We build lifting aids to order, about 12 a year, each for one train builder or repair shop. Their fitters take sliding doors off a rack, where they stand on their long edge or lie flat, and offer them up to low-floor car bodies. Today that takes two people, a hoist and straps, and it marks the paint.

We need a free-standing vacuum manipulator for train doors that one fitter can work alone. The workplace moves along the line, so the stand travels on the hall's pallet truck and may not be bolted down. The hall is dry and heated, its floor is not quite level, and there is no compressed air. If power or air stops, the door must stay where it is, and the fitter must still be able to let it down. Customers repair their own machines, so wearing parts should come from catalogues.

| Need | Target or limit |
|---|---|
| Door | up to 200 kg by a load chart: 200 kg to 1.9 m from the stand's middle, facing any way; 80 kg at full stretch |
| Reach | 2,930 mm, stand's middle to the gripper's vertical axis |
| Swing round the stand | 270° |
| Middle of the grip, door upright | 0.6 to 1.4 m above the floor |
| Turning the door | 90° from upright to flat; 90° in its own plane |
| Restoring over tipping moment | at least 1.3 |
| Suction reserve (EN 13155) | at least 2 |
| Hold after supply fails | 20 minutes |
| Push to keep a door moving | at most 100 N |
| Duty | 20 doors a shift, 5 minutes apart |
| Supply | 24 V DC, about 1,450 W |
| Stand | within 1.3 m square; whole machine under 2.6 m high when moved |
| Pallet truck | 540 mm across two 160 mm forks, 85 mm high when lowered, 3,000 kg |
| Selling price | €65,000 |

**Design reasoning**

**A stand that may not be bolted down**

Tipping decides the stand. I allow 9.3 kNm at the shoulder, the first vertical axis. At full stretch the door's middle is 3.27 m out, so 90 kg takes 2.9 kNm of that and the arm itself the rest.

A light stand needs wide legs. At 600 kg, a ratio of 1.3 puts the feet about 1 m from the middle, which breaks the 1.3 m limit. So the stand is heavy: a steel slab 165 mm thick and 1.08 m square, about 1,500 kg. Concrete of the same area would be over three times as thick. Stand, column and mast weigh about 2,100 kg, and the feet are 510 mm out, which restores 10.5 kNm. At the limit, with 470 kg on the shoulder, the tipping moment is 9.3 − 470 × 9.81 × 0.51 / 1,000 = 6.9 kNm. The ratio is about 1.5.

200 kg at full stretch would pass the limit, hence a load chart: 200 kg to 2.1 m facing any way, or to 2.45 m facing outward, and 90 kg at 3.3 m. Strain gauges on the shoulder spindle feed a limiter that sets the brakes.

Four screw feet level the stand. Wound up, they let the sole plate rest on the floor. The fork openings are 88.9 mm high above a 9.5 mm sole, so the lowered forks enter from any side.

**Low to move, high at the car**

A fixed column that just keeps the arm's top under 2.6 m lifts the grip to 1.39 m, short of the 1.4 m asked and with nothing to spare. So a 177.8 mm square mast slides 500 mm in a 228.6 mm column, on greased acetal pads. Down, the arm's top is at 2.32 m.

The mast lifts about 700 kg, 6.8 kN. With the mast fully out, its pads are 625 mm apart and carry 15 kN each, which adds about 3 kN of friction. A 63 mm ram at 80 bar gives 24.9 kN, and holding valves on its base lock it. At 20 mm/s it needs 3.7 l/min, within an 800 W pack.

**Reaching round without motors**

Servo drives on three swivels would take much of the price and power, and the fitter must feel the door into its frame anyway. He pushes, and the swivels run free.

Plain bushes would be cheaper. Over the 100 mm between the shoulder's bearing faces, 9.3 kNm gives about 93 kN at each end. At a friction of 0.1 and 50 mm radius, that is 930 Nm, or over 300 N at the wrist. Taper roller bearings need some 20 Nm, so each swivel has a pair: 100 mm bore at the shoulder, 80 at the elbow, 50 at the wrist.

Spring-applied, air-released brakes park them. At shoulder and elbow, 5 kN on a 160 mm radius holds 800 Nm, while the shoulder needs 160 Nm for each degree out of plumb. The wrist has a spring-applied shoe, rated 2.5 kN, on the rim of a 116 mm ring.

The swing arm is 1,475 mm long, a welded box on an arch. The beam adds 1,300 mm, and offsets of 37 and 120 mm bring the reach to 2,932 mm.

**Lifting with one pressure**

On a rope balancer a door held by its face would swing until its weight hung under the rope. A beam and a tie rod, 137 mm apart, form a parallelogram that keeps the wrist upright.

A 200 mm air cylinder pushes under the beam. Its pin is 205 mm straight below the beam's pivot, and its lever stays within 1% of 205 mm times the cosine of the beam's angle. The load's lever follows the same cosine, so one regulated pressure balances the full ±32°. Head, gripper and a 200 kg door take 325 × 9.81 × 1.3 = 4.1 kNm; with the beam's weight the cylinder needs about 21.6 kN. At 8 bar it gives 25.1 kN.

A rod lock on one side and an oil damper with a stop valve on the other hold 14 kN each, together more than the cylinder can push.

**Gripping and turning the door**

Four 230 mm cups seal on 220 mm. At −0.65 bar they press with 4 × 0.038 m² × 65 kPa = 9.9 kN. With a friction of 0.5 on an upright door that holds 4.9 kN against 1.96 kN.

The tilt cylinder, 80 mm, gives 810 Nm with the door upright, where door and frame need about 600. Flat, its lever falls from 206 to 120 mm, but the door then hangs almost under the pivot. An oil brake sets the speed and a rod lock parks it.

In the door's plane, an air motor with a self-locking worm drives 22 to 66 teeth: about 320 Nm, enough for 200 kg gripped 160 mm off its middle.

The console sits on an outrigger behind the gripper, on the side away from the door. It swings back 45° for flat doors, and a sensor blocks the last 40° of tilt until it has.

**When air or power stops**

Every brake and lock closes by spring. Each cup has its own check valve, a 4 l tank stores vacuum, and a small back-up battery keeps suction control and buzzer alive for 30 minutes. A load pin in the head's pivot and the lift pressure together tell whether a door hangs; until none does, blow-off is barred. Two buttons, held together, let the lift sink slowly. On the main supply alone they would be dead when it fails, so the back-up battery then feeds them and the two valves they work. Held for all 30 minutes, they bring its load from 0.6 to 0.77 A, or 0.39 Ah of its 0.8. The console's stop button still cuts them then, but the column's doesn't; letting go of either halts the lift. Before release the column's button needs a third contact, in their feed.

Without air the lift's locks would stay shut, so a 0.4 l reservoir in the valve box keeps air for them alone, behind a check valve. I allow 50 ml for each release. Even from 7.3 bar, where low air sets the brakes, two releases leave 5.8 bar, and the locks open from 5. A third would leave 5.1, too near on a guessed volume, so without air the lift may stay locked after two presses of the buttons. Once the battery has run its 30 minutes, the lift stays locked, and only the column could still come down, by the hand pump on its hydraulic pack.

**Air and energy for a shift**

A 20 l receiver at 13 to 14 bar stores about 120 normal litres above the lowest working pressure. I estimate 97 to 127 litres a door, and the compressor gives 40 l/min, so it recovers in about three minutes. Twenty doors take 20 × 3 min × 600 W = 0.6 kWh. With the column and controls that makes about 1.2 kWh, against 1.7 kWh from 70% of a 24 V, 100 Ah battery.

**Twelve a year: plate, tube and catalogue parts**

No mould or casting pattern pays back. The steel structures are flat-cut plate and sawn tube in S235 and S355, welded. Spindles are turned from 42CrMo4. Cylinders, bearings, brakes and valves are bought.

The seats on mast and swing arm are finished before welding, since both pieces are awkward to machine afterwards. Shims at each screw take up the warp.

Air and control lines hang in loops beside the mast, which 270° of swing allows without a rotary joint. They then run inside the swing arm, elbow spindle, beam and wrist spindle.

Assembly goes upward and outward: base, column, mast with ram, shoulder hub, swing arm, elbow, linkage, gripper, then boxes and lines. Upper pads and shims come out at the column's mouth, and covered windows reach the screws of two of the four lower ones.

**Check against the brief**

- Door: the chart covers both loads by calculation; to be tested. With 200 kg at 1.8 m from the elbow, and the arm's own weight, the elbow spindle's root carries about 5.7 kNm. That is about 133 MPa; its 2 mm fillet raises it some 2.2 times, to 290, over the steel's fatigue limit of 250. It needs a larger fillet and a backing ring, as at the shoulder, then a fatigue test.
- Reach: met, 2,932 mm.
- Swing: met, 333°.
- Grip height: met, 0.48 to 1.60 m.
- Turning: met, 90° from upright to flat and ±45° in the door's plane. To hang a door that stood on its long edge, though, the cups must grip it 45° askew, where they span 0.93 m. The buyer must still give the doors' width; narrower ones need a closer cup pattern.
- Tipping: about 1.5 by calculation. Sinking after a limiter stop adds reach and lowers it to an estimated 1.37, too near 1.3 to pass before the parts are weighed; to be tested.
- Suction reserve: 2.5 at the assumed friction; to be tested on painted doors, also for marks.
- Holding for 20 minutes: to be tested.
- Letting a door down after a failure: met by calculation for 30 minutes after power stops, but without air for only two presses of the buttons; to be tested. After that the lift stays locked while the vacuum runs down, which misses the brief. It needs a larger reservoir and a lift valve that also works by hand. Without them the door comes down only as far as the column stands out, and only if the pack's valve can be shifted by hand, which is to be tested.
- Push: about 10 N from the shoulder's friction; the whole arm is to be tested.
- Duty: met for air, at 127 / 40 = 3.2 of every 5 minutes at most; air use to be tested. The compressor's maker must confirm that running time.
- Supply: 24 V. The two motors take 1,400 W, and controls bring it to about 1,460 W; to be measured.
- Stand: met, 1.14 m over the foot pads and under 1.25 m with the drain hose. Height when moved: met, 2.32 m with the column down and the beam near level.
- Truck: met for weight, about 2,500 kg. On the truck's rollers, 0.19 m out under the middle of each fork, the empty arm at full stretch tips with 6.4 − 380 × 9.81 × 0.19 / 1,000 = 5.7 kNm against 3.9. That is too much, so it must travel folded, with the ratio for that worked out first.
- Wearing parts: largely bought, but the mast's acetal pads and wiper, the brake discs and the roll gears are made to drawing. That stays a miss unless catalogue parts replace them.
- Price: not costed. Hand-moved swivels, plate ballast, welded plate and catalogue parts serve it.

Two trade-offs remain. Full load stops well short of full reach. With the column down and a door upright, the outrigger meets the floor just above the beam's level position, so the lower half of the lift needs a raised column. A flat door gains only about 0.1 m below level before it, too, meets the floor.

design.py (build123d, millimetres) builds the pieces and their assembly, and ends with product, the parts list, where each made piece names the folder of its shop programs. Its other words: bodies: what moves as one, the first standing still; joins: how the copies of a body hold; joints: a tree, each at 0 in the pose drawn; stops: copies that meet at the end of a range; loops: pins that close a linkage; couples: gears, screws, belts and cables; cables: drawn only; order: each copy with the way it comes from, and how far; show: about six seconds of the product at work; carries: the load of its use; yearly: how many are made in a year; spec: the ratings, loads, sizes and flows of such a product; drives: what moves each axis; tools: tool points with their payload. Part 1 of 6:

FILE: design.py
"""Hand-guided vacuum manipulator for train doors, on a pallet base: 2930 mm radius, four cups, up to 200 kg by its load chart."""

import math
from collections import namedtuple
from functools import cache

from build123d import *


def polar(radius, degrees):
    return radius * math.cos(math.radians(degrees)), radius * math.sin(math.radians(degrees))


def circle_of(pcd, count, start=0):
    return [polar(pcd / 2, start + 360 * k / count) for k in range(count)]


def corners_of(x, y):
    return [(x, y), (-x, y), (-x, -y), (x, -y)]


def quartered(pcd, angles, start=0):
    return [polar(pcd / 2, start + angle + 90 * k) for k in range(4) for angle in angles]


def shifted(points, centre):
    return [(x + centre[0], y + centre[1]) for x, y in points]


def slope_of(start, end):
    return math.degrees(math.atan2(end[1] - start[1], end[0] - start[0]))


def turned_by(point, degrees):
    return polar(math.hypot(*point), slope_of((0, 0), point) + degrees)


# ---- Stock and standard parts
T2, T3, T5, T6, T8, T10, T13, T19, T25, T32, T50, T100 = 1.52, 3.04, 4.76, 6.35, 7.94, 9.53, 12.7, 19.05, 25.4, 31.75, 50.8, 101.6  # plate
PITCH = {3: 0.5, 4: 0.7, 5: 0.8, 6: 1, 8: 1.25, 10: 1.5, 12: 1.75, 16: 2, 20: 2.5, 24: 3}  # ISO metric coarse
FINE = 1.5  # pitch of the M16 and M20 fine threads
G18, G18_PITCH, G14, G38, G14_PITCH, G12, G12_PITCH = 9.73, 0.907, 13.16, 16.66, 1.337, 20.96, 1.814  # ISO 228 pipe threads; G3/8 has the pitch of G1/4
CLEAR = {3: 3.4, 4: 4.5, 5: 5.5, 6: 6.6, 8: 9, 10: 11, 12: 13.5, 16: 17.5, 20: 22}  # clearance holes
CAP_HEAD = {3: (5.5, 2.5), 4: (7, 3), 5: (8.5, 4), 6: (10, 5), 8: (13, 6), 10: (16, 8), 12: (18, 10), 16: (24, 14)}  # ISO 4762: head, key
SUNK_HEAD = 2.24  # ISO 10642: head over thread diameter
ACROSS_FLATS = {12: 18, 16: 24, 20: 30}
WASHER_T = {6: 1.6, 8: 1.6, 10: 2, 12: 2.5, 20: 3}  # ISO 7089
DOWEL_GRIP = 0.03  # holes that hold a dowel are reamed so much under size
RIVET_HOLE, RIVET_HEAD = 7, 1  # blind rivet nuts M5
INSERT_HOLE = 9  # heat-set inserts M8
TAPPING, TAPPING_PILOT = 4.2, 3.2
PANEL_HOLE = 22.3  # IEC 60947 command devices
BEND_R, CORNER_GAP = T2, 0.3  # of the folded boxes
EDGE_BREAK = 0.4  # on the long cut edges of plates that a hand meets; small plates are tumbled, and all other cut edges are brushed by hand before coating
WELD_PLAY = 0.4  # round a boss or sleeve in its plate
SEAT_PLAY = 0.5  # round a pilot, in a seat that is finished before welding
SHIM_PACK, THIN_PACK = 2, 1  # stacks of DIN 988 rings, picked from none to twice this to suit the weldment; each is drawn as one ring

PAYLOAD = 200  # kg
MAST_OUT, MAST_STROKE = 120, 500
SWING_POSE, SWING_MIDDLE = -86, -90
ELBOW_POSE, ELBOW_SWEEP = -8, 150
LIFT_POSE = 28.7
WRIST_POSE, WRIST_MIDDLE = 173, 270
TILT_POSE, TILT_SWEEP = 5, 90
ROLL_POSE, ROLL_SWEEP = -4, 45
OUTRIGGER_SWEEP = 45

# ---- Base
BASE, SOLE_Z, POCKET_H = 1100, 31, 88.9  # the pockets take a pallet truck of 540 to 685 across its forks
SLAB_H = T100 + 2 * T32
SLAB_Z = SOLE_Z + T10 + POCKET_H
DECK = SLAB_Z + SLAB_H
SLAB = BASE - 2 * T10
NOTCH, WHEEL_WINDOW, WHEEL_WINDOW_AT = 130, 300, 232  # windows for the truck's wheels
ANGLE, ANGLE_T = 139.7, 9.525
BLOCK_W, BLOCK_L = 114.3, 210
BALLAST_CORNER, BALLAST_LAND = 95, 1
JACK_AT, JACK_NUT_D, JACK_HOLE, JACK_THREAD, JACK_NUT_THREAD = 510, 44.2, 44.5, 24, 50
JACK_PAD, JACK_COLLAR, JACK_THREAD_TOP, JACK_TOP, JACK_END = 120, 30, 300, 415, 16
JACK_BALL, JACK_BALL_Z, JACK_HEXAGON = 20, 14, (13, 14)  # the pad stands still under the ball, and a spanner turns a loaded foot
JACK_TRAVEL = SLAB_Z - JACK_COLLAR
WHEEL_D, WHEEL_HUB, WHEEL_Z, WHEEL_PIN = 110, 30, 385, 5
LEVEL_AT, LEVEL_SCREWS = (-287, -368), [(-21, 0), (21, 0)]
LEVER_AT, LEVER_D, LEVER_L, BAR_WALL = (-8, -302), 22.225, 480, 2
SOCKET_D, SOCKET_BORE, SOCKET_H = 31, 23, 45
RECEIVER_AT, RECEIVER_D, RECEIVER_L, RECEIVER_Z, RECEIVER_FEET = (-395, 60), 240, 540, 155, corners_of(130, 135)
RECEIVER_PORT = 120
CABINET_AT, CABINET_W, CABINET_D, CABINET_H, CABINET_LIP = (377, 108), 240, 295, 465, 26
CABINET_EDGE, CABINET_PITCH_Y, CABINET_PITCH_Z, CABINET_GROMMET = 15, 115, 195, (-78, -150)
CABINET_FEET = corners_of(CABINET_W / 2 - CABINET_EDGE, CABINET_PITCH_Y)
CABINET_FACE_SCREWS = corners_of(CABINET_W / 2 - CABINET_EDGE, CABINET_PITCH_Z)
VENT, VENT_PITCH, VENTS = (150, 6), (22, 190), (10, 2)
COMPRESSOR_FEET = corners_of(65, 115)
ISOLATOR_AT, ISOLATOR, ISOLATOR_SCREWS = (20, 45), (160, 110, 70), [(0, -64), (0, 64)]
BATTERY_AT, BATTERY, BATTERY_FEET, BATTERY_PLUG_AT = (85, 400), (150, 270, 485), corners_of(90, 105), (30, -60)
PACK_AT, PACK_FEET = (325, 425), corners_of(80, 80)
FOOT_T = 5  # base plates of the bought deck units

# ---- Column and mast
COLUMN, MAST, TUBE_WALL, TUBE_R = 228.6, 177.8, 9.525, 19.05
FOOT_PLATE, FOOT_BOLT_AT = 500, 205
FOOT_BOLTS = corners_of(FOOT_BOLT_AT, FOOT_BOLT_AT) + circle_of(2 * FOOT_BOLT_AT, 4)
COLUMN_Z, COLUMN_TOP = DECK + T25, 1705
MOUTH_Z = 1605  # the top of the column is a length of its own, as the mill takes 1300 at most
GUSSET_AT, GUSSET_W, GUSSET_H, GUSSET_TOE, GUSSET_TIP, GUSSET_WAIST, GUSSET_EYE = 87, 132, 570, 45, 14, (52, 270), (66, 95)
WINDOW_Z, WINDOW, WINDOW_COVER, WINDOW_SCREWS = 660, (150, 70), (100, 204), [(0, -90), (0, 90)]
LUG_Y, LUG_Z, LUG_OUT, LUG_R, LUG_EYE = 70, 1000, 32, 28, 26
COLLAR, COLLAR_SCREW_AT, WIPER_PLAY = 256, 117, 0.5
PAD, PAD_TAPS, PAD_BORES, PAD_SINK, PAD_SINK_D = (130, 80, 13.7), 45, 20, 10, 17  # 0.3 play a side
PAD_GROOVE = (60, 4)  # it straddles the bead of the tube's own seam, which lies within 25 of a face's middle and stands 3 high at most
SHIM = (62, 80, 1.9)  # two behind each pad, picked from none to 3.8 thick, so that the guide fits tubes that are 3.8 off in all
SHIM_AT, SHIM_SLOT_AT = (PAD_TAPS + PAD_BORES) / 2, (PAD_TAPS - PAD_BORES) / 2
RAM_Z, RAM_CLOSED, RAM_BORE, RAM_ROD, RAM_TUBE, RAM_EYE, RAM_EYE_W = 365, 725, 63, 35, 75, 60, 35
RAM_NECK, RAM_BASE, RAM_PISTON, RAM_PORTS, RAM_PORT_OUT, RAM_THREAD = 34, 28, 50, (66, 111), 72, 12  # both ports lie below the mast
RAM_BLOCK, RAM_PIPE_OUT = (85, 60), 44  # the block of the holding valves, which keep the oil in if a hose bursts
RAM_TOP = RAM_Z + RAM_CLOSED + MAST_OUT
OIL_HOLE, OIL_NIPPLE = 24, 70
MAST_Z, MAST_TOP, CAP_BORE = 620, 1940, 50
COLUMN_BOX_Z = 1462
FILTER_AT, FILTER_SCREWS = (-35, 830), [(-36, 0), (36, 0)]
HOSE_CLAMP, HOSE_SLOT, HOSE_OUT, HOSE_CLAMP_SCREWS = (84, 40), (50, 14.4), 26, [(-32, 0), (32, 0)]
FRONT_RUN, FRONT_CLAMPS = -19, (535, 1130)  # where the lines run across each face, and their clamps' heights
SIDE_RUN, SIDE_CLAMP = -45, 1635
BACK_RUN, BACK_CLAMP = 40, 1130
MAST_CLIP_Y, MAST_CLIP_Z, MAST_CLIP_OUT, MAST_CLIP_W = 30, 1840, 125, 80
GREASE_PLUG_AT = (58, 936)  # the mast is greased through its hole
Unit = namedtuple("Unit", "at size")  # on a chassis or a face of the column; two M4 screws go through its ears
LIMITER = Unit((SIDE_RUN, 1262), (100, 64, 45))
STOP_STATION = Unit((-55, 1200), (68, 68, 53))
BATTERY_MONITOR = Unit((40, 1340), (68, 68, 40))

# ---- Swivel hubs
Bearing = namedtuple("Bearing", "name bore od width cone cup roller rollers apex reach grams")
Hub = namedtuple("Hub", "bearing land seal_w step root shell drop flange flange_t pcd screws screw spigot spigot_h nut nut_d nut_h pitch foot foot_t foot_z pilot passage spacer nipple seal_grams nut_grams")  # screws: their angles in each quarter; root: the journal's fillet
RACE_ANGLE, ROLLER_LEAN = 16, 14.12
SHOULDER = Hub(Bearing("30220", 100, 180, 37, 34, 29, 18.8, 20, -259.3, 286.95, (1204, 2446)), land=150, seal_w=15, step=10, root=12, shell=204, drop=121, flange=250, flange_t=16, pcd=226,
               screws=(-18, 0, 18), screw=12, spigot=194, spigot_h=4, nut="KM20", nut_d=130, nut_h=18, pitch=2, foot=260, foot_t=25, foot_z=-173, pilot=100, passage=25, spacer=114, nipple=45, seal_grams=160, nut_grams=700)
ELBOW = Hub(Bearing("30216", 80, 140, 28.25, 26, 22, 14.1, 21, -202.96, 224.28, (528, 1072)), land=110, seal_w=12, step=3, root=2, shell=162, drop=74, flange=206, flange_t=14, pcd=184,
            screws=(15, 45, 75), screw=10, spigot=156, spigot_h=16, nut="KM16", nut_d=105, nut_h=15, pitch=2, foot=166, foot_t=18, foot_z=-94, pilot=80, passage=50, spacer=92, nipple=90, seal_grams=95, nut_grams=400)
WRIST = Hub(Bearing("30210", 50, 90, 21.75, 20, 17, 9.4, 20, -127.99, 143.47, (178, 362)), land=70, seal_w=10, step=3, root=1.5, shell=112, drop=167, flange=146, flange_t=12, pcd=126,
            screws=(22.5, 67.5), screw=8, spigot=102, spigot_h=4, nut="KM10", nut_d=70, nut_h=11, pitch=1.5, foot=130, foot_t=15, foot_z=-302, pilot=50, passage=25, spacer=58, nipple=90, seal_grams=40, nut_grams=140)
CUP_GRIP, PLUG_GRIP = 0.045, 0.09  # the cups sit in N7
CONE_PLAY, CONE_RELIEF, SPACER_PLAY, NUT_PINS = 0.02, 1, 0.2, 5  # the cones slide on g6; a pin spanner clamps them on a spacer, whose length is the preload
PILOT_H, PILOT_PLAY, SPIGOT_ROOM, ABUTMENT, RELIEF_W = 6, 0.06, 2, 0.9, 4
# At 9.3 kNm the shoulder spindle has 167 MPa in its root and 141 at its foot, against a fatigue limit of 250; a ring bridges the root's fillet
FOOT_FILLET, BACKING_D, BACKING_BORE, BACKING_LIP = 6, 146, 101, 1
STRAIN_PATCH, STRAIN_Z, STRAIN_TURNS = (24, 10, 5), -133, (45, 135, 225, 315)  # two opposed pairs on the spindle's neck, toward the foot's screws
SHOULDER_FOOT_SCREWS = quartered(SHOULDER.pcd - 6, (33, 45, 57))
KEY_HOLE, KEY_HOLES = 19, quartered(SHOULDER.pcd, SHOULDER.screws, SWING_POSE)  # the housing's screws and their driver pass up through them, beside the mast
ELBOW_FOOT_SCREWS = corners_of(*polar(68, 35))
TOOL_FLANGE = circle_of(100, 6)  # six M12 on a 100 circle, pilot 50
NIPPLE_DEPTH = 5.5
DISC_D, PAD_TRACK, CALIPER_AT, CALIPER_W, CALIPER_SCREWS = 360, 160, 217, 60, [(-20, 0), (20, 0)]
CALIPER_SPRINGS, CALIPER_SPRINGS_AT = 88, PAD_TRACK + 12
# Each swivel ends where a welded steel bar meets a buffer on a hardened pin; the shoulder's takes 42 J in 8 mm, at about 11 kN
PEG_D, PEG_H, PEG_PIN, PEG_PIN_L, LONG_PEG_PIN_L, BUFFER_GRIP = 50, 36, 20, 60, 80, 0.8
PEG_EAR_R, PEG_EAR_Z, SHOULDER_EAR_Z, SHOULDER_EAR_ROOT = 22, 2, -210, 130
SHOULDER_STOP = (CALIPER_AT + T19 / 2, (CALIPER_W + PEG_D) / 2)  # where the pin stands, seen from the bar that touches its buffer
ELBOW_PEG_R, ELBOW_STOP_IN, ELBOW_STOP_Z = 125, 102, -26
ELBOW_STOP_W = 2 * polar(ELBOW_PEG_R, 180 - ELBOW_SWEEP)[1] - PEG_D
WRIST_STOP_W, WRIST_STOP_Z, WRIST_EAR_HOLE = T19, (200, 298), (95, 8)  # the brake's line passes the ear
STOP_RING_Z, STOP_RING_H = -195, 20
STOP_RING_D, RING_DOG, RING_DOG_IN = WRIST.shell + 4, 10, 5  # a set screw stands in a pocket of the spindle
BRAKE_FLAT, BRAKE_FLAT_L, BRAKE_Z, BRAKE_FOOT, BRAKE_SCREWS = 52, 92, -95, 10, [(0, -30), (0, 30)]
SHOE, SHOE_LINING = (24, 16), 3
HOSE_EXIT_Z, HOSE_EXIT_D = -245, 24
GREASE_OUTLETS, GREASE_OUTLET_Z = 6, -50  # plugged holes round the wrist's housing

# ---- Swing arm; z = 0 on the shoulder housing
SWING_Z = MAST_TOP + THIN_PACK - SHOULDER.foot_z
SWING_L, SWING_RISE, SWING_W, ARCH_R = 1475, 64, 190, 4700
SWING_INSIDE = SWING_W - 2 * T8
CROSS_TUBE, CROSS_WALL, CROSS_DOWN, CROSS_ALONG = 203.2, 15.875, 120, 64
HOSE_SLEEVE, SLEEVE_GRIP = 30, 1
TUBE_Z = T25 + CROSS_TUBE / 2
ARCH_SLOPE = math.degrees(math.atan2(SWING_RISE, SWING_L))
ARCH_HALF = math.degrees(math.asin(math.hypot(SWING_L, SWING_RISE) / 2 / ARCH_R))
ARCH_START = 90 + ARCH_SLOPE + ARCH_HALF
ARCH_CENTRE = shifted([polar(-ARCH_R, ARCH_START)], (0, TUBE_Z))[0]
SHOULDER_FOOT, SEAT_FOOT, ELBOW_SEAT_D, ELBOW_SEAT_BORE = 80, 62, 220, 112
SHOULDER_WEB_H, SEAT_WEB_H = [CROSS_TUBE / 2 - math.sqrt((CROSS_TUBE / 2) ** 2 - inside ** 2) for inside in (SHOULDER_FOOT - T13, SEAT_FOOT - T8)]
STAY_AT, STAY_W, VALVE_BOX_X, VALVE_BOX_Z = 60, 150, -215, 47
STAY_L = -VALVE_BOX_X - math.sqrt((CROSS_TUBE / 2) ** 2 - STAY_AT ** 2)
VACUUM_TANK_D, RESERVOIR_D, TANK_L, TANK_GAP = 115, 150, 450, 9
RESERVOIR_AT, RESERVOIR_SCREWS = (205, 60), [(-86, 125), (86, 125)]
DISC_Z = SHOULDER.foot_z + SHOULDER.foot_t + T8 / 2
HANGER_H = ARCH_CENTRE[1] + math.sqrt((ARCH_R - CROSS_TUBE / 2) ** 2 - (CALIPER_AT - ARCH_CENTRE[0]) ** 2) - DISC_Z
POST_END, HANGER_END, POST_FLARE = 24, 57, 110  # of a caliper's post: beyond its screws, and from its root

# ---- Linkage
PIN, SMALL_PIN, PIN_PLAY, PIN_SHORT, PIN_SCREW, PIN_THREAD = 30, 20, 0.04, 0.2, 10, 21
CAP_D, CAP_T = 46, 8
BUSH_OD, BUSH_GRIP, BUSH_FLANGE, BUSH_WALL, BOSS_D, SIDE_PLAY = 34, 0.07, 42, 2, 50, 0.3
FORK_PLAY = SHIM_PACK + SIDE_PLAY  # a side, in each welded fork: shims take it up beside a bush, and eyes and rod ends float in it
LOAD_PIN_HEAD, LOAD_PIN_FLAT, KEEPER = 30, 19, (36, 15)  # the head's pivot pin weighs the gripper; a welded keeper at its flat lines it up with the beam
BALL_D, BALL_W, SPACER_D, SPACER_LIP = 34.93, 25, 28, 4  # ISO 12240-4 rod ends, bore 20
PIVOT, TIE_UP, CYLINDER_DOWN = (37, -290), 137, 205  # the beam's pivot, from the elbow housing
BEAM_L, BEAM_W, ROD_PIN = 1300, 110, (711, -175)
BEAM_INSIDE = BEAM_W - 2 * T6
BRACKET_INSIDE = BEAM_W + 2 * (BUSH_WALL + FORK_PLAY)
BRACKET_W = BRACKET_INSIDE + 2 * T13
WELD_STOCK, BRACKET_SEAT = 1, ELBOW.foot + 4  # what is milled off a seat after welding
BRACKET_Z = ELBOW.foot_z + WELD_STOCK - T19
CHEEK_TOP = BRACKET_Z - PIVOT[1]
CHEEK = [(0, -CYLINDER_DOWN, 46), (27, -82, -33), (0, 0, 46), (62, CHEEK_TOP, 0), (-105, CHEEK_TOP, 0), (151, 2, 300)]
CHEEK_SLOT, CHEEK_SLOT_W = [(-57, 112), (-73, 15), (-62, -90)], 26
BRACKET_PLATE = (-115, 100, 78)  # back, front, half width
BRACKET_NOTCH = (58, 22)  # clears the tie rod
ELBOW_DISC_Z = -ELBOW.flange_t - T8 / 2
BEAM_SIDE = [(0, 0, 45), (600, -110, -55), (*ROD_PIN, 48), (870, -185, -105), (BEAM_L, 0, 48), (760, -1932, 2000)]
BEAM_TOP = [(130, 39), (760, 58), (1170, 43)]  # undersides of the closing strips
BEAM_BELLY, BEAM_CHIN = [(60, -43), (590, -52)], [(870, -77), (1210, -52)]
HEAD_OUT, HEAD_DROP, HEAD_W = 120, 247, BEAM_INSIDE - 2 * (BUSH_WALL + FORK_PLAY)
HEAD_FRONT, HEAD_BACK = HEAD_OUT - HEAD_W / 2, HEAD_OUT + HEAD_W / 2
HEAD_BOW_Z, HEAD_BOW_R, HEAD_BOW, HEAD_FRONT_H = -25, 200, 58, 142
HEAD_CHEEK = [(HEAD_FRONT, -HEAD_DROP, 0), (HEAD_BACK, -HEAD_DROP, 0), (HEAD_BACK - HEAD_BOW_R, HEAD_BOW_Z, HEAD_BOW_R), (0, TIE_UP, 40), (-25, 68, -28), (0, 0, 42), (HEAD_FRONT - 50, -105, -50)]
HEAD_WINDOW = [(64, 8, 6), (112, -16, 6), (97, 53, 20), (64, 92, 6)]
ADJUSTER_AT, ADJUSTER_L, ADJUSTER_D, ADJUSTER_BARREL, ADJUSTER_BARREL_D, ADJUSTER_THREAD = 55, 300, 32, (135, 200), 62, 45
JAM_NUT_H, ROD_END_H, ROD_END_THREAD = 10, 77, 33
TIE_D, TIE_IN, TIE_THREAD = 19.05, 30, 55  # rolled M20 x 1.5
TIE_START = ADJUSTER_AT + ADJUSTER_L - TIE_IN
TIE_L = BEAM_L - ROD_END_H + TIE_IN - TIE_START
LIFT_BORE, LIFT_TUBE, LIFT_CAP, LIFT_CAP_T, LIFT_REAR, LIFT_PISTON, LIFT_ROD, LIFT_EYE, LIFT_CORNER = 200, 210, 220, 40, 75, 45, 40, 56, 70
LIFT_BOLTS, LIFT_BOLT_D, LIFT_PORT, LIFT_PORT_THREAD = corners_of(80, 80), 12, 70, 15
BLOCKING_VALVE = (44, 76, 56)  # screwed into the port, so that no hose lies between it and the piston
LIFT_CLOSED, LIFT_STROKE = 601, 220
LIFT_FRONT = LIFT_REAR + LIFT_CAP_T + LIFT_PISTON + LIFT_STROKE
SIDE_Y, SIDE_BLOCK, SIDE_BLOCK_W, SIDE_SCREWS, SIDE_THREAD = 138, 60, 90, 24, 32  # the lock and the damper beside the cylinder
LOCK_L, LOCK_SPRINGS = 120, (54, 50)
BAR_D, BAR_L, BAR_THREAD, BAR_RELIEF, BAR_ROOT = 25, 480, 45, 3, 17.6
BAR_CHROME, BAR_PLAY = 0.02, 0.015  # over its hard chrome the lock's bar is 25 h8
DAMPER_D, DAMPER_L, DAMPER_PISTON, DAMPER_ROD, DAMPER_VALVE = 50, 325, 100, 20, (36, 30)
LUG_REACH, LUG_LAG = math.hypot(*ROD_PIN), math.degrees(math.atan2(-ROD_PIN[1], ROD_PIN[0]))
ROD_PIN_NOW = shifted([polar(LUG_REACH, LIFT_POSE - LUG_LAG)], (0, CYLINDER_DOWN))[0]  # from the cylinder's pin
LIFT_LENGTH = math.hypot(*ROD_PIN_NOW)
LIFT_ENDS = [LUG_LAG + math.degrees(math.asin((length ** 2 - LUG_REACH ** 2 - CYLINDER_DOWN ** 2) / (2 * LUG_REACH * CYLINDER_DOWN))) for length in (LIFT_CLOSED, LIFT_CLOSED + LIFT_STROKE)]

# ---- Gripper; z = 0 on the tool flange, the cups face +x
POST_W = BRACKET_W
POST_INSIDE = POST_W - 2 * T6
POST_FRONT, POST_BACK, POST_KNEE, POST_HEEL = 100, -132, -110, (-228, -585)
WRIST_STOP = (-POST_BACK - T19 / 2, (WRIST_STOP_W + PEG_D) / 2)
WRIST_PEG_R = math.hypot(*WRIST_STOP)
POST_PLATE = [(POST_BACK, 0), (POST_BACK, POST_KNEE), POST_HEEL, (-252, -605, 15), (-250, -730, 80), (-232, -812, 30), (8, -716, 30), (-14, -640, 100), (-28, -530, 200), (POST_FRONT, -50, 60), (POST_FRONT, 0)]
POST_SLOTS, POST_SLOT_W = [((-63, -185), (-85, -295)), ((-100, -405), (-120, -520))], 46
POST_LEAN = math.degrees(math.atan2(POST_BACK - POST_HEEL[0], POST_KNEE - POST_HEEL[1]))
WEB_L, WEB_SLOT, WEB_SLOT_AT = 480, (190, 50), 350
FOOT_SCREWS, FOOT_DOWEL, DOWEL_D = [(-220, -668), (-208, -770), (-36, -695)], (-140, -664), 12
TILT_PIVOT = (78, -835)
POST_FOOT = [(*FOOT_SCREWS[0], 28), (*FOOT_SCREWS[1], 28), (-115, -915, -135), (*TILT_PIVOT, 32), (45, -785, 55), (-45, -675, 35)]
LEVERS_W = POST_INSIDE - 2 * (T13 + BUSH_WALL + FORK_PLAY)
CARRIER_X, CRANK, CRANK_R, CRANK_GRUB_WAY, CRANK_GROOVE = 36, (-220, -122), 25, 180, (18, 5.4)
TILT_LEVER = [(CARRIER_X, -62, 0), (CARRIER_X, 60, 0), (0, 8, 34), (-182, 58, -152), (*CRANK, CRANK_R), (-205, 240, 385)]
FEET_INSIDE = POST_INSIDE - 2 * T13
TRUNNION_L, TRUNNION_GRUB_WAY, TRUNNION_GRUB_R = FEET_INSIDE + 2 * 14.5, 135, 40  # one pin through both levers and both bushes
TILT_SENSOR_AT, TILT_SENSOR = shifted([polar(55, 150)], TILT_PIVOT)[0], (12, 45)  # the far lever covers it beyond 50 degrees
POST_CLIPS, CLIP_BORE, CLIP_WALL, CLIP_W, CLIP_SCREW, CLIP_T = [(-158, -308), (-175, -396)], 20, 2.3, 14, 17.5, 2
TILT_TOP, TILT_BORE, TILT_TUBE, TILT_ROD, TILT_EYE, TILT_REAR, TILT_PISTON, TILT_NOSE = (-50, -55), 80, 90, 32, 40, 46, 26, 40
TILT_LOCK = 65  # the length of its rod lock
OIL_BLOCK, OIL_BLOCK_AT, MAKE_UP = (36, 50, 70), 36, (32, 110)  # the valves of its oil brake, and their make-up tank
VACUUM_TANK_AT, VACUUM_TANK_LEAN, VACUUM_TANK_TABS = (-28, -292), 10, [(0, -248), (0, 248)]
WRIST_BOX_Z = 112
MODULE, PINION_TEETH, WHEEL_TEETH, PRESSURE_ANGLE, BACKLASH = 2.5, 22, 66, 20, 0.1
WHEEL_FACE, PINION_FACE, PINION_HUB = (1.5, 21.5), (1, 22), 44  # from the bearing's face
PINION_AT = (0, MODULE * (PINION_TEETH + WHEEL_TEETH) / 2)
ROLL_Z, FRONT_BORE = 35, 88
FRONT_PLATE = [(*PINION_AT, 50), (0, 0, 94), (-45, -80, 20), (45, -80, 20), (0, 0, 94)]
ACTUATOR, ACTUATOR_SHAFT, ACTUATOR_SCREWS, KEY = (96, 70), 25, circle_of(70, 4, 45), (8, 15.8)  # ISO 5211 F07; DIN 6885 key 8 x 7
ACTUATOR_SPIGOT, WORM_AT, WORM_CASE, AIR_MOTOR = (55, 3), 50, (50, 110), (42, 150)
HOOD_R, HOOD_TOP_R, HOOD_SKIRT, HOOD_WALL, HOOD_FACE, HOOD_SCREWS = 91, 46, 45, 2.5, 22.7, [(-59, 85), (59, 85)]
RING_BORE, RING_OD, RING_W, RING_TRACK, RING_SINK, RING_INNER, RING_OUTER = 55, 120, 15, 85, 5.4, circle_of(65, 8, 22.5), circle_of(105, 8, 22.5)
ROLL_HUB_D, ROLL_HUB_T, ROLL_PILOT, ROLL_BORE, HUB_PLATE = 80, 26, 40, 30, (266, 90)
HUB_DOWELS, HUB_DOWEL = circle_of(65, 2), (8, 24)  # they carry the torque from the wheel to the plate
HUB_SLOT = (10, 8.02)  # the second dowel stands in a slot that points to the first, so that their distance may be 1 off
PROFILE, PROFILE_BORE, SLOT = 45, 10, [(5, 0), (5, 4.5), (10, 4.5), (10, 7.5), (5, 13.5)]  # series 45, slot 10: half width, depth
SLOT_LIP, SLOT_DEEP, PROFILE_WALL = SLOT[1][1], SLOT[-1][1], 2.5
HUB_PLATE_SCREWS = corners_of(120, PROFILE / 2)
RING_Z, RING_RECESS = T10, RING_OD + PILOT_PLAY / 2  # the floor and the diameter of the bearing's recess in the front plate
GEARS_Z = RING_Z + RING_W
HUB_PLATE_Z = GEARS_Z + ROLL_HUB_T
CROSS_BEAM_Z, CROSS_BEAM_L = HUB_PLATE_Z + T13, 660
RAIL_AT, RAIL_L, RAIL_DROP = 170, 780, 45
RAIL_Z = CROSS_BEAM_Z + 1.5 * PROFILE
CUP_D, CUP_ROW, CUP_FACE, CUP_STEM, CUP_STEM_L = 230, 280, 224, 16, 181
CUP_BALL, CUP_BALL_Z, CUP_BORE, CUP_VALVE_L = 24, -38, 7, 24  # each cup leans to a bowed door, and keeps its vacuum by a valve of its own
HOLDER_L, HOLDER_FOOT, HOLDER_H, HOLDER_HUMP, HOLDER_EYE, HOLDER_SCREWS = 120, 9, 40, (34, 15), 22, 46
CUP_AT = RAIL_AT + PROFILE / 2 + HOLDER_EYE
MANIFOLD, MANIFOLD_SCREWS = (130, 30, 24), [(-52, 0), (52, 0)]

# ---- Outrigger and console
HINGE, OUTRIGGER, OUTRIGGER_WALL, OUTRIGGER_R = (-192, -178), 50.8, 3.175, 6.35
UPPER_LEAN, UPPER_L, UPPER_END, LOWER_LEAN, LOWER_L = 30, 185, 22, -4, 935
MITRE = (UPPER_LEAN - LOWER_LEAN) / 2
CLAMP_R, SLEEVE_D, SLEEVE_L, QUADRANT_FOOT = 55, 22, OUTRIGGER + 2, (-70, 35)
QUADRANT_Y = SLEEVE_L / 2 + THIN_PACK + 0.1  # the turned sleeves stand proud of the raw tube, and shims fill the fork
HINGE_BORE, CLAMP_THREAD = 12.2, 22
INDEX_R, INDEX_PIN, INDEX_GRIP, INDEX_TIP, INDEX_HOLE = 30, 10, 70, 9.6, 10.1  # a ball lock pin sets it at either end of its swing
PIN_SENSOR, PIN_SENSOR_GAP, PIN_SENSOR_SCREWS = (28, 16, 10), 1.5, [(22, -4.5), (22, 4.5)]  # it sees the pin's tip in the swung-back hole
GUIDE_W, GUIDE_FROM, GUIDE_L, GUIDE_STOP = 70, 90, 840, 405
GUIDE_SCREWS = [(x, y) for x in (-13, 13) for y in (-370, -125, 125, 370)]
GUIDE_STOPS = [(0, -GUIDE_STOP), (0, GUIDE_STOP)]
GUIDE_MIDDLE = GUIDE_FROM + GUIDE_L / 2
CARRIAGE, CARRIAGE_AT, CARRIAGE_MOUTH, CARRIAGE_LIP, CARRIAGE_PLAY, CARRIAGE_CLAMP = (100, 190, 13), 585, 56, 11, 0.2, -70
CONSOLE_UP, CONSOLE_WALL, CONSOLE_DEPTH, CONSOLE_TILT = 30, 4, 88, 25
CONSOLE = [(150, 65, 12), (-150, 65, 12), (-150, -5, 20), (-75, -65, 20), (75, -65, 20), (150, -5, 20)]
CONSOLE_CABLE = (-70, 14)
BAR_AT, HANDLEBAR_D, HANDLEBAR_L, GRIP_BORE, GRIP_L = (40, 32), 22.225, 540, 21.5, 115
BAR_SPOT = 12.5, 2  # spot faces for the washers
BAR_SCREWS, CONSOLE_SCREWS = [(-30, BAR_AT[0]), (30, BAR_AT[0])], [(-30, -40), (30, -40)]
PANEL_SCREWS = [(-138, 60), (138, 60), (-98, -34), (98, -34)]
BUTTONS, STOP_BUTTON, BRAKE_SWITCH, JOYSTICK = [(-112, 22), (112, 22)], (58, 2), (-58, 2), (0, -12)
RESET_BUTTON = (0, 36)
MUSHROOM = [(18, 11), (18, 20), (40, 24), (40, 36, 3), (0, 39)]  # the head of a stop button

# ---- Boxes
GREY_BOX, VALVE_BOX = (380, 300, 120), (450, 370, 90)
LID_LIP, LID_PLAY, PILLAR_IN, PILLAR_D, CHASSIS_IN = 18, 1.6, 20, 12.7, 8
PILLAR_STUD, PILLAR_RELIEF, PILLAR_ROOT, PILLAR_THREAD = 7.8, 1.6, 4.4, 13
BOX_PLATE, BOX_SCREWS = (160, 300), corners_of(62, 125)
CHASSIS_Z = T2 + T8
ENTRY, ENTRY_Z, ENTRY_PITCH, ENTRY_HOLE, ENTRIES = (250, 22), 36, 20, 14, 12
BOX_VENT, BOX_VENT_AT = 9, (-46, 35)  # in the side of a grey box
ISLAND, EJECTOR, BACKUP = Unit((-50, -55), (150, 80, 48)), Unit((60, -55), (40, 80, 44)), Unit((-135, 57), (90, 110, 84))
BOOSTER, BRAKE_VALVE, UNLOADER = Unit((-70, -45), (100, 90, 66)), Unit((50, -45), (100, 70, 44)), Unit((-160, -45), (40, 70, 44))
LIFT_VALVE, AIR_SWITCH = Unit((126, -45), (40, 70, 44)), Unit((-70, 75), (40, 50, 44))
LOCK_STORE, STORE_PORTS, STORE_PORT_OUT = Unit((117, 85), (140, 70, 74)), (-22, 22), 6  # air for the lift's locks alone
FUSES, CONTACTOR, SAFETY_RELAY = Unit((-100, -20), (52, 90, 60)), Unit((-30, -20), (55, 80, 75)), Unit((100, -20), (40, 100, 90))
RISE_RELAY = Unit((150, -20), (28, 80, 70))
CONTACTOR_PITCH, EAR, EAR_T = 60, 8, 3
BOARD_AT, BOARD, BOARD_T, BOARD_HOLES, BOARD_LIFT = (65, 70), (220, 90), 1.6, corners_of(105, 40) + [(7, 40), (7, -40)], 10
BOARD_PLUGS = {"back-up": -92, "valves": -72, "ejector": -51, "load pin": -35, "pin sensor": -21, "tilt sensor": -7, "control": 30, "buzzer": 54, "console": 78}  # along its lower edge
BOARD_PEGS = [(BOARD_PLUGS[name] + way * half, -39.6) for name, half in (("control", 11.35), ("console", 9.85)) for way in (1, -1)]  # of Molex Micro-Fit 43045, 20 and 18 ways
REGULATORS, GAUGE, BUZZER, COLUMN_SWITCH = [(-37, -8), (37, -8)], (60, -112), (0, -122), (0, -95)


# ======== Sketches and features ========
LOW = (Align.CENTER, Align.CENTER, Align.MIN)
UP, DOWN, PX, NX, PY, NY = (0, 0, 1), (0, 0, -1), (1, 0, 0), (-1, 0, 0), (0, 1, 0), (0, -1, 0)
FLIP = Rot(180, 0, 0)


def at(origin, way=UP, x_dir=None):
    """A place whose z points along way."""
    return Location(Plane(origin, x_dir=x_dir or (PY if abs(way[0]) == 1 else PX), z_dir=way))


def spots(place, points, z=0, turn=Location()):
    return [place * Pos(x, y, z) * turn for x, y in points]


def joined(arcs):
    """The face inside arcs (start, middle, end) and the lines between them."""
    edges = []
    for (start, middle, end), after in zip(arcs, arcs[1:] + arcs[:1]):
        if (end - start).length > 1e-6:
            edges.append(Edge.make_three_point_arc(start, middle, end))
        if (after[0] - end).length > 1e-6:
            edges.append(Edge.make_line(end, after[0]))
    face = Face(Wire(edges))
    return face if face.normal_at().Z > 0 else -face


def outline(corners):
    """A polygon through (x, y) or (x, y, corner radius)."""
    points, arcs = [Vector(c[0], c[1]) for c in corners], []
    for k, (point, corner) in enumerate(zip(points, corners)):
        radius = corner[2] if len(corner) > 2 else 0
        back, on = (points[k - 1] - point).normalized(), (points[(k + 1) % len(points)] - point).normalized()
        half = math.radians(back.get_angle(on)) / 2
        leg = radius / math.tan(half)
        arcs.append((point + back * leg, point + (back + on).normalized() * (radius / math.sin(half) - radius), point + on * leg))
    return joined(arcs)


def belt(wheels):
    """The outline that a belt takes, anticlockwise, round circles (x, y, radius); a negative radius is a hollow."""
    ways = [math.degrees(math.atan2(b[1] - a[1], b[0] - a[0]) - math.asin((b[2] - a[2]) / math.dist(a[:2], b[:2]))) for a, b in zip(wheels, wheels[1:] + wheels[:1])]
    arcs = []
    for (x, y, radius), before, after in zip(wheels, ways[-1:] + ways, ways):
        wrap = (after - before) % 360 if radius > 0 else -((before - after) % 360)
        arcs.append(tuple(Vector(x, y) + Vector(*polar(radius, before + wrap * share - 90)) for share in (0, 0.5, 1)))
    return joined(arcs)


def rounded(width, height, radius=0):
    return outline([(x, y, radius) for x, y in corners_of(width / 2, height / 2)])


def hexagon(across):
    return outline(circle_of(across / math.cos(math.radians(30)), 6))


def half_section(steps):
    """The half section of a turned piece through (diameter, z) or (diameter, z, chamfer)."""
    points, out = [Vector(s[0] / 2, 0, s[1]) for s in steps], []
    for k, (point, step) in enumerate(zip(points, steps)):
        out += [point + (other - point).normalized() * step[2] for other in (points[k - 1], points[(k + 1) % len(points)])] if len(step) > 2 else [point]
    return Face(Wire.make_polygon(out))


def strip_section(thickness, legs):
    """The edge of a bent strip that starts along +x with its underside on z = 0. Legs: (straight, bend, inside radius); a positive bend turns up."""
    point, heading, under, over = Vector(), 0, [], []
    for straight, bend, radius in legs:
        point += Vector(*polar(straight, heading))
        reach = radius + thickness if bend > 0 else -radius
        centre = point + Vector(*polar(reach, heading + 90))
        under.append(tuple(centre + Vector(*polar(reach, heading + bend * share - 90)) for share in (0, 0.5, 1)))
        over.append(tuple(centre + Vector(*polar(reach - thickness, heading + bend * share - 90)) for share in (1, 0.5, 0)))
        point, heading = under[-1][2], heading + bend
    return Plane.XZ * joined([(Vector(),) * 3] + under + over[::-1] + [(Vector(0, thickness),) * 3])


def holes(points, diameter, z=0):
    with Locations(*[(x, y, z) for x, y in points]):
        Hole(diameter / 2)


def countersunk(points, thread, z):
    with Locations(*[(x, y, z) for x, y in points]):
        CounterSinkHole(CLEAR[thread] / 2, SUNK_HEAD * thread / 2, counter_sink_angle=90)


def drilled(places, diameter, depth):
    """Holes that go down from each place."""
    with Locations(*places):
        Cylinder(diameter / 2, depth, align=(Align.CENTER, Align.CENTER, Align.MAX), mode=Mode.SUBTRACT)


def tapped(places, thread, depth, pitch=None):
    """Blind threads, over a core hole that is three pitches deeper."""
    pitch = pitch or PITCH[thread]
    core, floor = round(thread - pitch + 0.01, 1), depth + 3 * pitch
    section = half_section([(0, 1), (thread, 1), (thread, -depth), (core, -depth), (core, -floor), (0, -floor - 0.3 * core)])
    with Locations(*places):
        add(Solid.revolve(section, 360, Axis.Z), mode=Mode.SUBTRACT)


def break_edges(plate, levels):
    """Chamfers all that is cut so far, on the faces at those heights."""
    chamfer([edge for z in levels for edge in plate.edges().filter_by_position(Axis.Z, z - 0.01, z + 0.01)], EDGE_BREAK)


def block(size, centre=(0, 0), z=0, radius=0, mode=Mode.ADD):
    extrude(Pos(*centre, z) * rounded(size[0], size[1], radius), size[2], mode=mode)


def rod(diameter, length, place=Location(), mode=Mode.ADD):
    with Locations(place):
        Cylinder(diameter / 2, length, align=LOW, mode=mode)


def box_tube(size, wall, radius, start, length):
    extrude(Plane.XY.offset(start) * (rounded(size, size, radius) - rounded(size - 2 * wall, size - 2 * wall, radius - wall)), length)


def tube_faces(size, z, across=0, faces=(0, 90, 180, 270)):
    """Places on the faces of an upright square tube: z points out, y up."""
    return [Rot(0, 0, turn) * at((size / 2, across, z), PX) for turn in faces]


def ears_of(unit, dx=0):
    return shifted([(dx, way * (unit.size[1] / 2 + EAR)) for way in (1, -1)], unit.at)


def tray(width, height, depth):
    """A back on z = 0 with four sides folded up; the corners are relieved at the bend and close above it."""
    bend = BEND_R + T2
    block((width - 2 * bend, height - 2 * bend, T2))
    side = strip_section(T2, [(0, 90, BEND_R), (depth - bend, 0, 0)])
    for turn, out, along in ((0, width, height), (90, height, width), (180, width, height), (270, height, width)):
        extrude(Rot(0, 0, turn) * Pos(out / 2 - bend, 0) * side, along / 2 - bend - T2, both=True)
        extrude(Rot(0, 0, turn) * Pos((out - T2) / 2, 0, bend + T2) * rounded(T2, along - 2 * (T2 + CORNER_GAP)), depth - bend - T2)


def flat_bar(length, width, thickness):
    with BuildPart() as bar:
        block((length, width, thickness), (length / 2, 0))
    return bar.part


def bent_strip(thickness, width, legs):
    with BuildPart() as strip:
        extrude(strip_section(thickness, legs), width / 2, both=True)
    return strip.part


def sleeve(outside, bore, length, chamfer_size=0.5):
    with BuildPart() as part:
        revolve(half_section([(bore, 0, chamfer_size), (outside, 0, chamfer_size), (outside, length, chamfer_size), (bore, length, chamfer_size)]))
    return part.part


def round_tube(outside, wall, length):
    with BuildPart() as tube:
        rod(outside, length)
        Hole(outside / 2 - wall)
    return tube.part


# ======== Standard parts ========
@cache
def cap_screw(thread, length):
    head, key = CAP_HEAD[thread]
    with BuildPart() as screw:
        revolve(half_section([(0, -length), (thread, -length, 0.6), (thread, 0), (head, 0), (head, thread, thread / 10), (0, thread)]))
        extrude(Pos(0, 0, 0.45 * thread) * hexagon(key), thread, mode=Mode.SUBTRACT)
    return screw.part


@cache
def sunk_screw(thread, length):
    with BuildPart() as screw:
        revolve(half_section([(0, -length), (thread, -length, 0.5), (thread, (1 - SUNK_HEAD) * thread / 2), (SUNK_HEAD * thread, 0), (0, 0)]))
        extrude(hexagon(0.6 * thread), -0.44 * thread, mode=Mode.SUBTRACT)
    return screw.part


@cache
def hex_bolt(thread, length):
    with BuildPart() as bolt:
        extrude(hexagon(ACROSS_FLATS[thread]), 0.625 * thread)
        revolve(half_section([(0, -length), (thread, -length, 0.6), (thread, 0), (0, 0)]))
    return bolt.part


@cache
def pan_screw(thread, length, head, height):
    with BuildPart() as screw:
        revolve(half_section([(0, -length), (thread, -length, 0.6), (thread, 0), (head, 0), (head, height, 0.6 * height), (0, height)]))
        extrude(Pos(0, 0, height / 2) * hexagon(0.6 * thread), height, mode=Mode.SUBTRACT)
    return screw.part


@cache
def hex_nut(thread, height):
    with BuildPart() as nut:
        extrude(hexagon(ACROSS_FLATS[thread]), height)
        Hole(thread / 2)
    return nut.part


@cache
def washer(bore, outside, thickness):
    return round_tube(outside, (outside - bore) / 2, thickness)


@cache
def dowel(diameter, length):
    with BuildPart() as pin:
        revolve(half_section([(0, 0), (diameter, 0, diameter / 10), (diameter, length, diameter / 10), (0, length)]))
    return pin.part


@cache
def make_spring_pin():
    length = WHEEL_HUB - 2
    with BuildPart() as pin:
        with Locations((0, 0, -length / 2)):
            Cylinder(WHEEL_PIN / 2, length)
            chamfer(pin.edges().filter_by(GeomType.CIRCLE), 1, 0.5)
            Cylinder(WHEEL_PIN / 2 - 1, length, mode=Mode.SUBTRACT)
        block((0.6, WHEEL_PIN, length), (0, -WHEEL_PIN / 2), -length, mode=Mode.SUBTRACT)
    return pin.part


@cache
def make_rivet_nut():
    with BuildPart() as nut:
        revolve(half_section([(5, -14.5), (RIVET_HOLE - 0.1, -14.5, 0.4), (RIVET_HOLE - 0.1, 0), (10, 0), (10, RIVET_HEAD), (5.6, RIVET_HEAD), (5.6, -9), (5, -9)]))
    return nut.part


@cache
def make_pad_insert():
    with BuildPart() as insert:
        revolve(half_section([(8, -10), (INSERT_HOLE, -10), (INSERT_HOLE, 0), (8, 0)]))
    return insert.part


@cache
def set_screw(thread, length):
    with BuildPart() as screw:
        revolve(half_section([(0, -length), (thread, -length, 0.6), (thread, 0), (0, 0)]))
        extrude(hexagon(thread / 2), -thread / 2, mode=Mode.SUBTRACT)
    return screw.part


@cache
def bush(length):
    with BuildPart() as part:
        revolve(half_section([(PIN, BUSH_WALL - length), (BUSH_OD + BUSH_GRIP, BUSH_WALL - length, 0.6), (BUSH_OD + BUSH_GRIP, 0), (BUSH_FLANGE, 0), (BUSH_FLANGE, BUSH_WALL), (PIN, BUSH_WALL, 1)]))
    return part.part


@cache
def clamping_lever(thread, stud, reach, hub, height):
    with BuildPart() as lever:
        revolve(half_section([(0, -stud), (thread, -stud, 0.6), (thread, 0), (1.6 * thread, 0), (1.6 * thread, 0.8 * thread), (hub, 0.8 * thread), (hub, height, 2), (0, height)]))
        extrude(Plane.XZ * outline([(0, 0.55 * height), (reach, 1.25 * height, 3), (reach, 1.5 * height, 3), (0, 0.9 * height)]), 0.25 * hub, both=True)
    return lever.part


@cache
def grip(bore, length):
    with BuildPart() as part:
        revolve(half_section([(bore, 0), (bore + 10, 0, 1), (bore + 10, length + 4, 3), (0, length + 4), (0, length), (bore, length)]))
    return part.part


@cache
def make_slot_nut():
    with BuildPart() as nut:
        half = [(4.85, 1.8), (4.85, 0), (7.5, 0), (7.5, -5), (5, -7.5)]
        extrude(Plane.YZ.offset(-8) * outline(half + [(-y, z) for y, z in half[::-1]]), 22)
        with Locations((11.4, 0, -7)):
            Sphere(2)  # sprung ball
        Hole(4)
    return nut.part


@cache
def make_grease_nipple():
    with BuildPart() as nipple:
        extrude(Rot(0, 0, 30) * hexagon(7), 3)
        revolve(half_section([(2.5, -NIPPLE_DEPTH), (6, -NIPPLE_DEPTH, 0.6), (6, 3), (4.9, 4.4), (4.9, 5.8), (6.5, 6.8), (6.5, 7.9), (3.2, 10.5), (0, 10.5), (0, 3), (2.5, 3)]))
        rod(2.5, 3, mode=Mode.SUBTRACT)
    return nipple.part


@cache
def make_push_in_elbow():
    with BuildPart() as elbow:
        extrude(hexagon(14), 5)
        revolve(half_section([(0, -5.5), (G18, -5.5), (G18, 5), (14, 5), (14, 22, 2), (0, 22)]))
        rod(13, 23, at((0, 0, 14), PX))
        rod(8, 23, at((0, 0, 14), PX), Mode.SUBTRACT)
        rod(6, 24, Pos(0, 0, -6), Mode.SUBTRACT)
    return elbow.part


@cache
def make_grommet():
    with BuildPart() as grommet:
        revolve(half_section([(15, -2.5), (25, -2.5, 1), (25, 0), (20, 0), (20, T2), (25, T2), (25, T2 + 2.5, 1), (15, T2 + 2.5)]))
    return grommet.part


# ======== Base ========
@cache
def make_sole_plate():
    with BuildPart() as plate:
        with BuildSketch():
            Rectangle(BASE, BASE)
            with GridLocations(BASE, BASE, 2, 2):
                Rectangle(2 * NOTCH, 2 * NOTCH, mode=Mode.SUBTRACT)
            with GridLocations(2 * WHEEL_WINDOW_AT, 2 * WHEEL_WINDOW_AT, 2, 2):
                RectangleRounded(WHEEL_WINDOW, WHEEL_WINDOW, 20, mode=Mode.SUBTRACT)
        extrude(amount=T10)
        break_edges(plate, (0, T10))
    return plate.part


@cache
def make_corner_angle():
    with BuildPart() as angle:
        extrude(outline([(0, 0), (ANGLE, 0), (ANGLE, ANGLE_T), (ANGLE_T, ANGLE_T), (ANGLE_T, ANGLE), (0, ANGLE)]), POCKET_H)
    return angle.part


@cache
def make_spacer_block():
    return flat_bar(BLOCK_L, BLOCK_W, POCKET_H)


def slab_plate():
    block((SLAB, SLAB, T32))
    holes(corners_of(JACK_AT, JACK_AT), JACK_HOLE)


@cache
def make_floor_plate():
    with BuildPart() as plate:
        slab_plate()
    return plate.part


@cache
def make_ballast():
    with BuildPart() as slab:
        block((SLAB - 2 * BALLAST_LAND, SLAB - 2 * BALLAST_LAND, T100))
        chamfer(slab.edges().filter_by(Axis.Z), BALLAST_CORNER)
    return slab.part


DECK_M8 = shifted(RECEIVER_FEET, RECEIVER_AT) + shifted(COMPRESSOR_FEET, CABINET_AT) + shifted(BATTERY_FEET, BATTERY_AT) + shifted(PACK_FEET, PACK_AT)
DECK_BLIND = [(DECK_M8, 8, 18), (shifted(CABINET_FEET, CABINET_AT), 6, 13), (shifted(LEVEL_SCREWS, LEVEL_AT), 4, 9)]  # places, thread, depth


@cache
def make_deck_plate():
    with BuildPart() as plate:
        slab_plate()
        holes(FOOT_BOLTS, 20)
        for points, thread, depth in DECK_BLIND:
            tapped(spots(Location(), points, T32), thread, depth)
    return plate.part

@cache
def make_skirt():
    with BuildPart() as skirt:
        block((BASE - T10, SLAB_H, T10), ((BASE - T10) / 2, 0))
        break_edges(skirt, [T10])  # the inner edges lie in the seams
    return skirt.part


@cache
def make_jack_nut():
    with BuildPart() as nut:
        revolve(half_section([(JACK_THREAD, 0), (JACK_NUT_D, 0, 1), (JACK_NUT_D, SLAB_H, 1), (JACK_THREAD + 4, SLAB_H, 0.5), (JACK_THREAD + 4, JACK_NUT_THREAD), (JACK_THREAD, JACK_NUT_THREAD)]))
    return nut.part


@cache
def make_levelling_foot():
    neck = JACK_BALL_Z + JACK_BALL / 2
    with BuildPart() as foot:
        revolve(half_section([(0, JACK_BALL_Z), (12, JACK_BALL_Z), (12, neck), (40, neck, 1), (40, JACK_COLLAR), (JACK_THREAD, JACK_COLLAR), (JACK_THREAD, JACK_THREAD_TOP, 2),
                              (JACK_END, JACK_THREAD_TOP), (JACK_END, JACK_TOP), (0, JACK_TOP)]))
        with Locations((0, 0, JACK_BALL_Z)):
            Sphere(JACK_BALL / 2)
        extrude(Pos(0, 0, JACK_TOP) * hexagon(JACK_HEXAGON[0]), JACK_HEXAGON[1])
        drilled([at((JACK_END, 0, WHEEL_Z + 9), PX)], WHEEL_PIN, 2 * JACK_END)
    return foot.part


@cache
def make_foot_pad():
    with BuildPart() as pad:
        revolve(half_section([(0, 0), (JACK_PAD, 0, 1), (JACK_PAD, 7), (48, 20), (0, 20)]))
        with Locations((0, 0, JACK_BALL_Z)):
            Sphere(JACK_BALL / 2 + 0.03, mode=Mode.SUBTRACT)
    return pad.part


@cache
def make_handwheel():
    with BuildPart() as wheel:
        revolve(half_section([(JACK_END + 0.05, 0), (WHEEL_HUB, 0, 1), (WHEEL_HUB, 16), (WHEEL_D - 16, 20), (WHEEL_D - 16, 26), (WHEEL_HUB, 24), (WHEEL_HUB, 30, 1), (JACK_END + 0.05, 30)]))
        with Locations((0, 0, 25)):
            Torus(WHEEL_D / 2 - 8, 8)
        holes(circle_of(60, 3, 30), 22)
        rod(16, 52, Pos(0, WHEEL_D / 2 - 12, 23))  # crank handle
        drilled([at((WHEEL_HUB, 0, 9), PX)], WHEEL_PIN, 2 * WHEEL_HUB)
    return wheel.part


@cache
def make_level():
    with BuildPart() as level:
        revolve(half_section([(0, 0), (54, 0), (54, EAR_T), (32, EAR_T), (32, 13, 1), (24, 13), (24, 11), (0, 11)]))
        holes(LEVEL_SCREWS, CLEAR[4])
    return level.part


@cache
def make_lever_socket():
    return sleeve(SOCKET_D, SOCKET_BORE, SOCKET_H)


@cache
def make_pump_lever():
    return round_tube(LEVER_D, BAR_WALL, LEVER_L)


def vessel(diameter, length, wall, place):
    """A shell with dished ends, along the z of place."""
    for size, mode in ((0, Mode.ADD), (wall, Mode.SUBTRACT)):
        radius, half = diameter / 2 - size, length / 2 - size
        section = outline([(0, -half), (radius, -half + 0.06 * diameter, 0.3 * diameter - size), (radius, half - 0.06 * diameter, 0.3 * diameter - size), (0, half)])
        add(place * Solid.revolve(Plane.XZ * section, 360, Axis.Z), mode=mode)


@cache
def make_air_receiver():
    with BuildPart() as tank:
        for y in (-RECEIVER_L / 4, RECEIVER_L / 4):
            block((RECEIVER_D + 42, 36, FOOT_T), (0, y), radius=8)
            block((110, 8, RECEIVER_Z - 80), (0, y))  # saddles
        for y in (-RECEIVER_PORT, RECEIVER_PORT):
            rod(26, RECEIVER_D / 2 + 25, Pos(0, y, RECEIVER_Z))  # outlet and inlet
        rod(24, RECEIVER_L / 2 + 8, at((0, 0, RECEIVER_Z), NY))  # drain cock
        vessel(RECEIVER_D, RECEIVER_L, 3, at((0, 0, RECEIVER_Z), PY))
        drilled(spots(Location(), [(0, -RECEIVER_PORT), (0, RECEIVER_PORT)], RECEIVER_Z + RECEIVER_D / 2 + 25), 14.2, 40)
        drilled(spots(Location(), RECEIVER_FEET, FOOT_T), CLEAR[8], FOOT_T)
    return tank.part


@cache
def make_cabinet_side():
    with BuildPart() as side:
        tray(CABINET_D, CABINET_H, CABINET_LIP)
        with BuildSketch():
            with GridLocations(*VENT_PITCH, *VENTS):
                SlotOverall(*VENT, rotation=90)
        extrude(amount=T2, mode=Mode.SUBTRACT)
        for way in (1, -1):
            drilled([at((way * CABINET_D / 2, y, CABINET_EDGE), (way, 0, 0)) for y in (-CABINET_PITCH_Z, CABINET_PITCH_Z)], TAPPING_PILOT, T2)
            drilled([at((x, way * CABINET_H / 2, CABINET_EDGE), (0, way, 0)) for x in (-CABINET_PITCH_Y, CABINET_PITCH_Y)], TAPPING_PILOT if way > 0 else CLEAR[6], T2)
    return side.part


@cache
def make_cabinet_face():
    with BuildPart() as panel:
        block((CABINET_W, CABINET_H, T2), radius=3)
        holes(CABINET_FACE_SCREWS, CLEAR[4])
        holes([CABINET_GROMMET], 20)
    return panel.part


@cache
def make_cabinet_top():
    with BuildPart() as panel:
        block((CABINET_W, CABINET_D + 2 * T2, T2), radius=3)
        holes(CABINET_FEET, CLEAR[4])
        holes(shifted(ISOLATOR_SCREWS, ISOLATOR_AT), TAPPING_PILOT)
    return panel.part


@cache
def make_compressor():
    with BuildPart() as unit:
        block((160, 260, FOOT_T), radius=10)
        rod(130, 230)  # motor
        block((110, 120, 110), z=230, radius=25)  # crankcase
        rod(64, 190, at((0, -95, 285), PY))  # two opposed cylinders
        for y in (-100, -84, -72, 68, 80, 92):
            block((88, 4 if abs(y) < 90 else 16, 88), (0, y), 241)  # fins and heads
        rod(120, 40, Pos(0, 0, 340))  # fan guard
        holes(COMPRESSOR_FEET, CLEAR[8])
    return unit.part


def knob_stem():
    return Solid.revolve(half_section([(0, -12), (22, -12), (22, -6), (16, -6), (16, 0), (0, 0)]), 360, Axis.Z)


@cache
def make_isolator():
    with BuildPart() as box:
        block(ISOLATOR, radius=12)
        fillet(box.edges().group_by(Axis.Z)[-1], 6)
        block((24, ISOLATOR[1] + 36, EAR_T), radius=4)
        holes(ISOLATOR_SCREWS, CLEAR[4])
        add(Pos(0, 0, ISOLATOR[2]) * knob_stem(), mode=Mode.SUBTRACT)
    return box.part


@cache
def make_isolator_key():
    with BuildPart() as key:
        rod(22, 32)
        block((76, 16, 20), z=32, radius=7)
        add(knob_stem())
    return key.part


@cache
def make_battery():
    with BuildPart() as battery:
        block(BATTERY, radius=8)
        block((BATTERY[0] + 8, BATTERY[1] + 8, 25), z=BATTERY[2] - 25, radius=12)  # lid
        block((BATTERY[0] + 56, BATTERY[1] - 30, FOOT_T), radius=8)
        holes(BATTERY_FEET, CLEAR[8])
    return battery.part


@cache
def make_battery_plug():
    with BuildPart() as plug:
        block((70, 50, 36), radius=6)
    return plug.part


@cache
def make_power_pack():
    with BuildPart() as pack:
        block((190, 190, FOOT_T), radius=10)
        revolve(half_section([(0, 0), (160, 0), (160, 230, 12), (0, 230)]))  # oil tank
        block((130, 130, 75), z=230, radius=8)  # valve block
        revolve(half_section([(0, 305), (115, 305), (115, 490, 8), (0, 490)]))  # motor
        rod(SOCKET_D, 55, at((0, 60, 268), PY))  # socket of the hand pump
        rod(SOCKET_BORE, SOCKET_H, at((0, 70, 268), PY), Mode.SUBTRACT)
        holes(PACK_FEET, CLEAR[8])
    return pack.part


# ======== Column and mast ========
PAD_TOP_Z, PAD_FOOT_Z = COLUMN_TOP - PAD[1] / 2, MAST_Z + PAD[1] / 2
PAD_SCREWS = [place for across in (-PAD_TAPS, PAD_TAPS) for place in tube_faces(COLUMN, PAD_TOP_Z, across)]
FILTER_PLACE = tube_faces(COLUMN, FILTER_AT[1], -FILTER_AT[0], [180])[0]
HOSE_CLAMPS = [tube_faces(COLUMN, z, across, [face])[0] for face, across, heights in ((270, FRONT_RUN, FRONT_CLAMPS), (90, -BACK_RUN, [BACK_CLAMP]), (0, SIDE_RUN, [SIDE_CLAMP])) for z in heights]
COVER_PLACES = tube_faces(COLUMN, WINDOW_Z, faces=(0, 90))
COLUMN_WINDOWS = [Pos(0, 0, -COLUMN_Z) * place for place in COVER_PLACES]
LIMITER_FACE, STATION_FACE = tube_faces(COLUMN, 0, faces=(0, 180))
GREASE_PLACE = tube_faces(COLUMN, GREASE_PLUG_AT[1], GREASE_PLUG_AT[0], [270])[0]
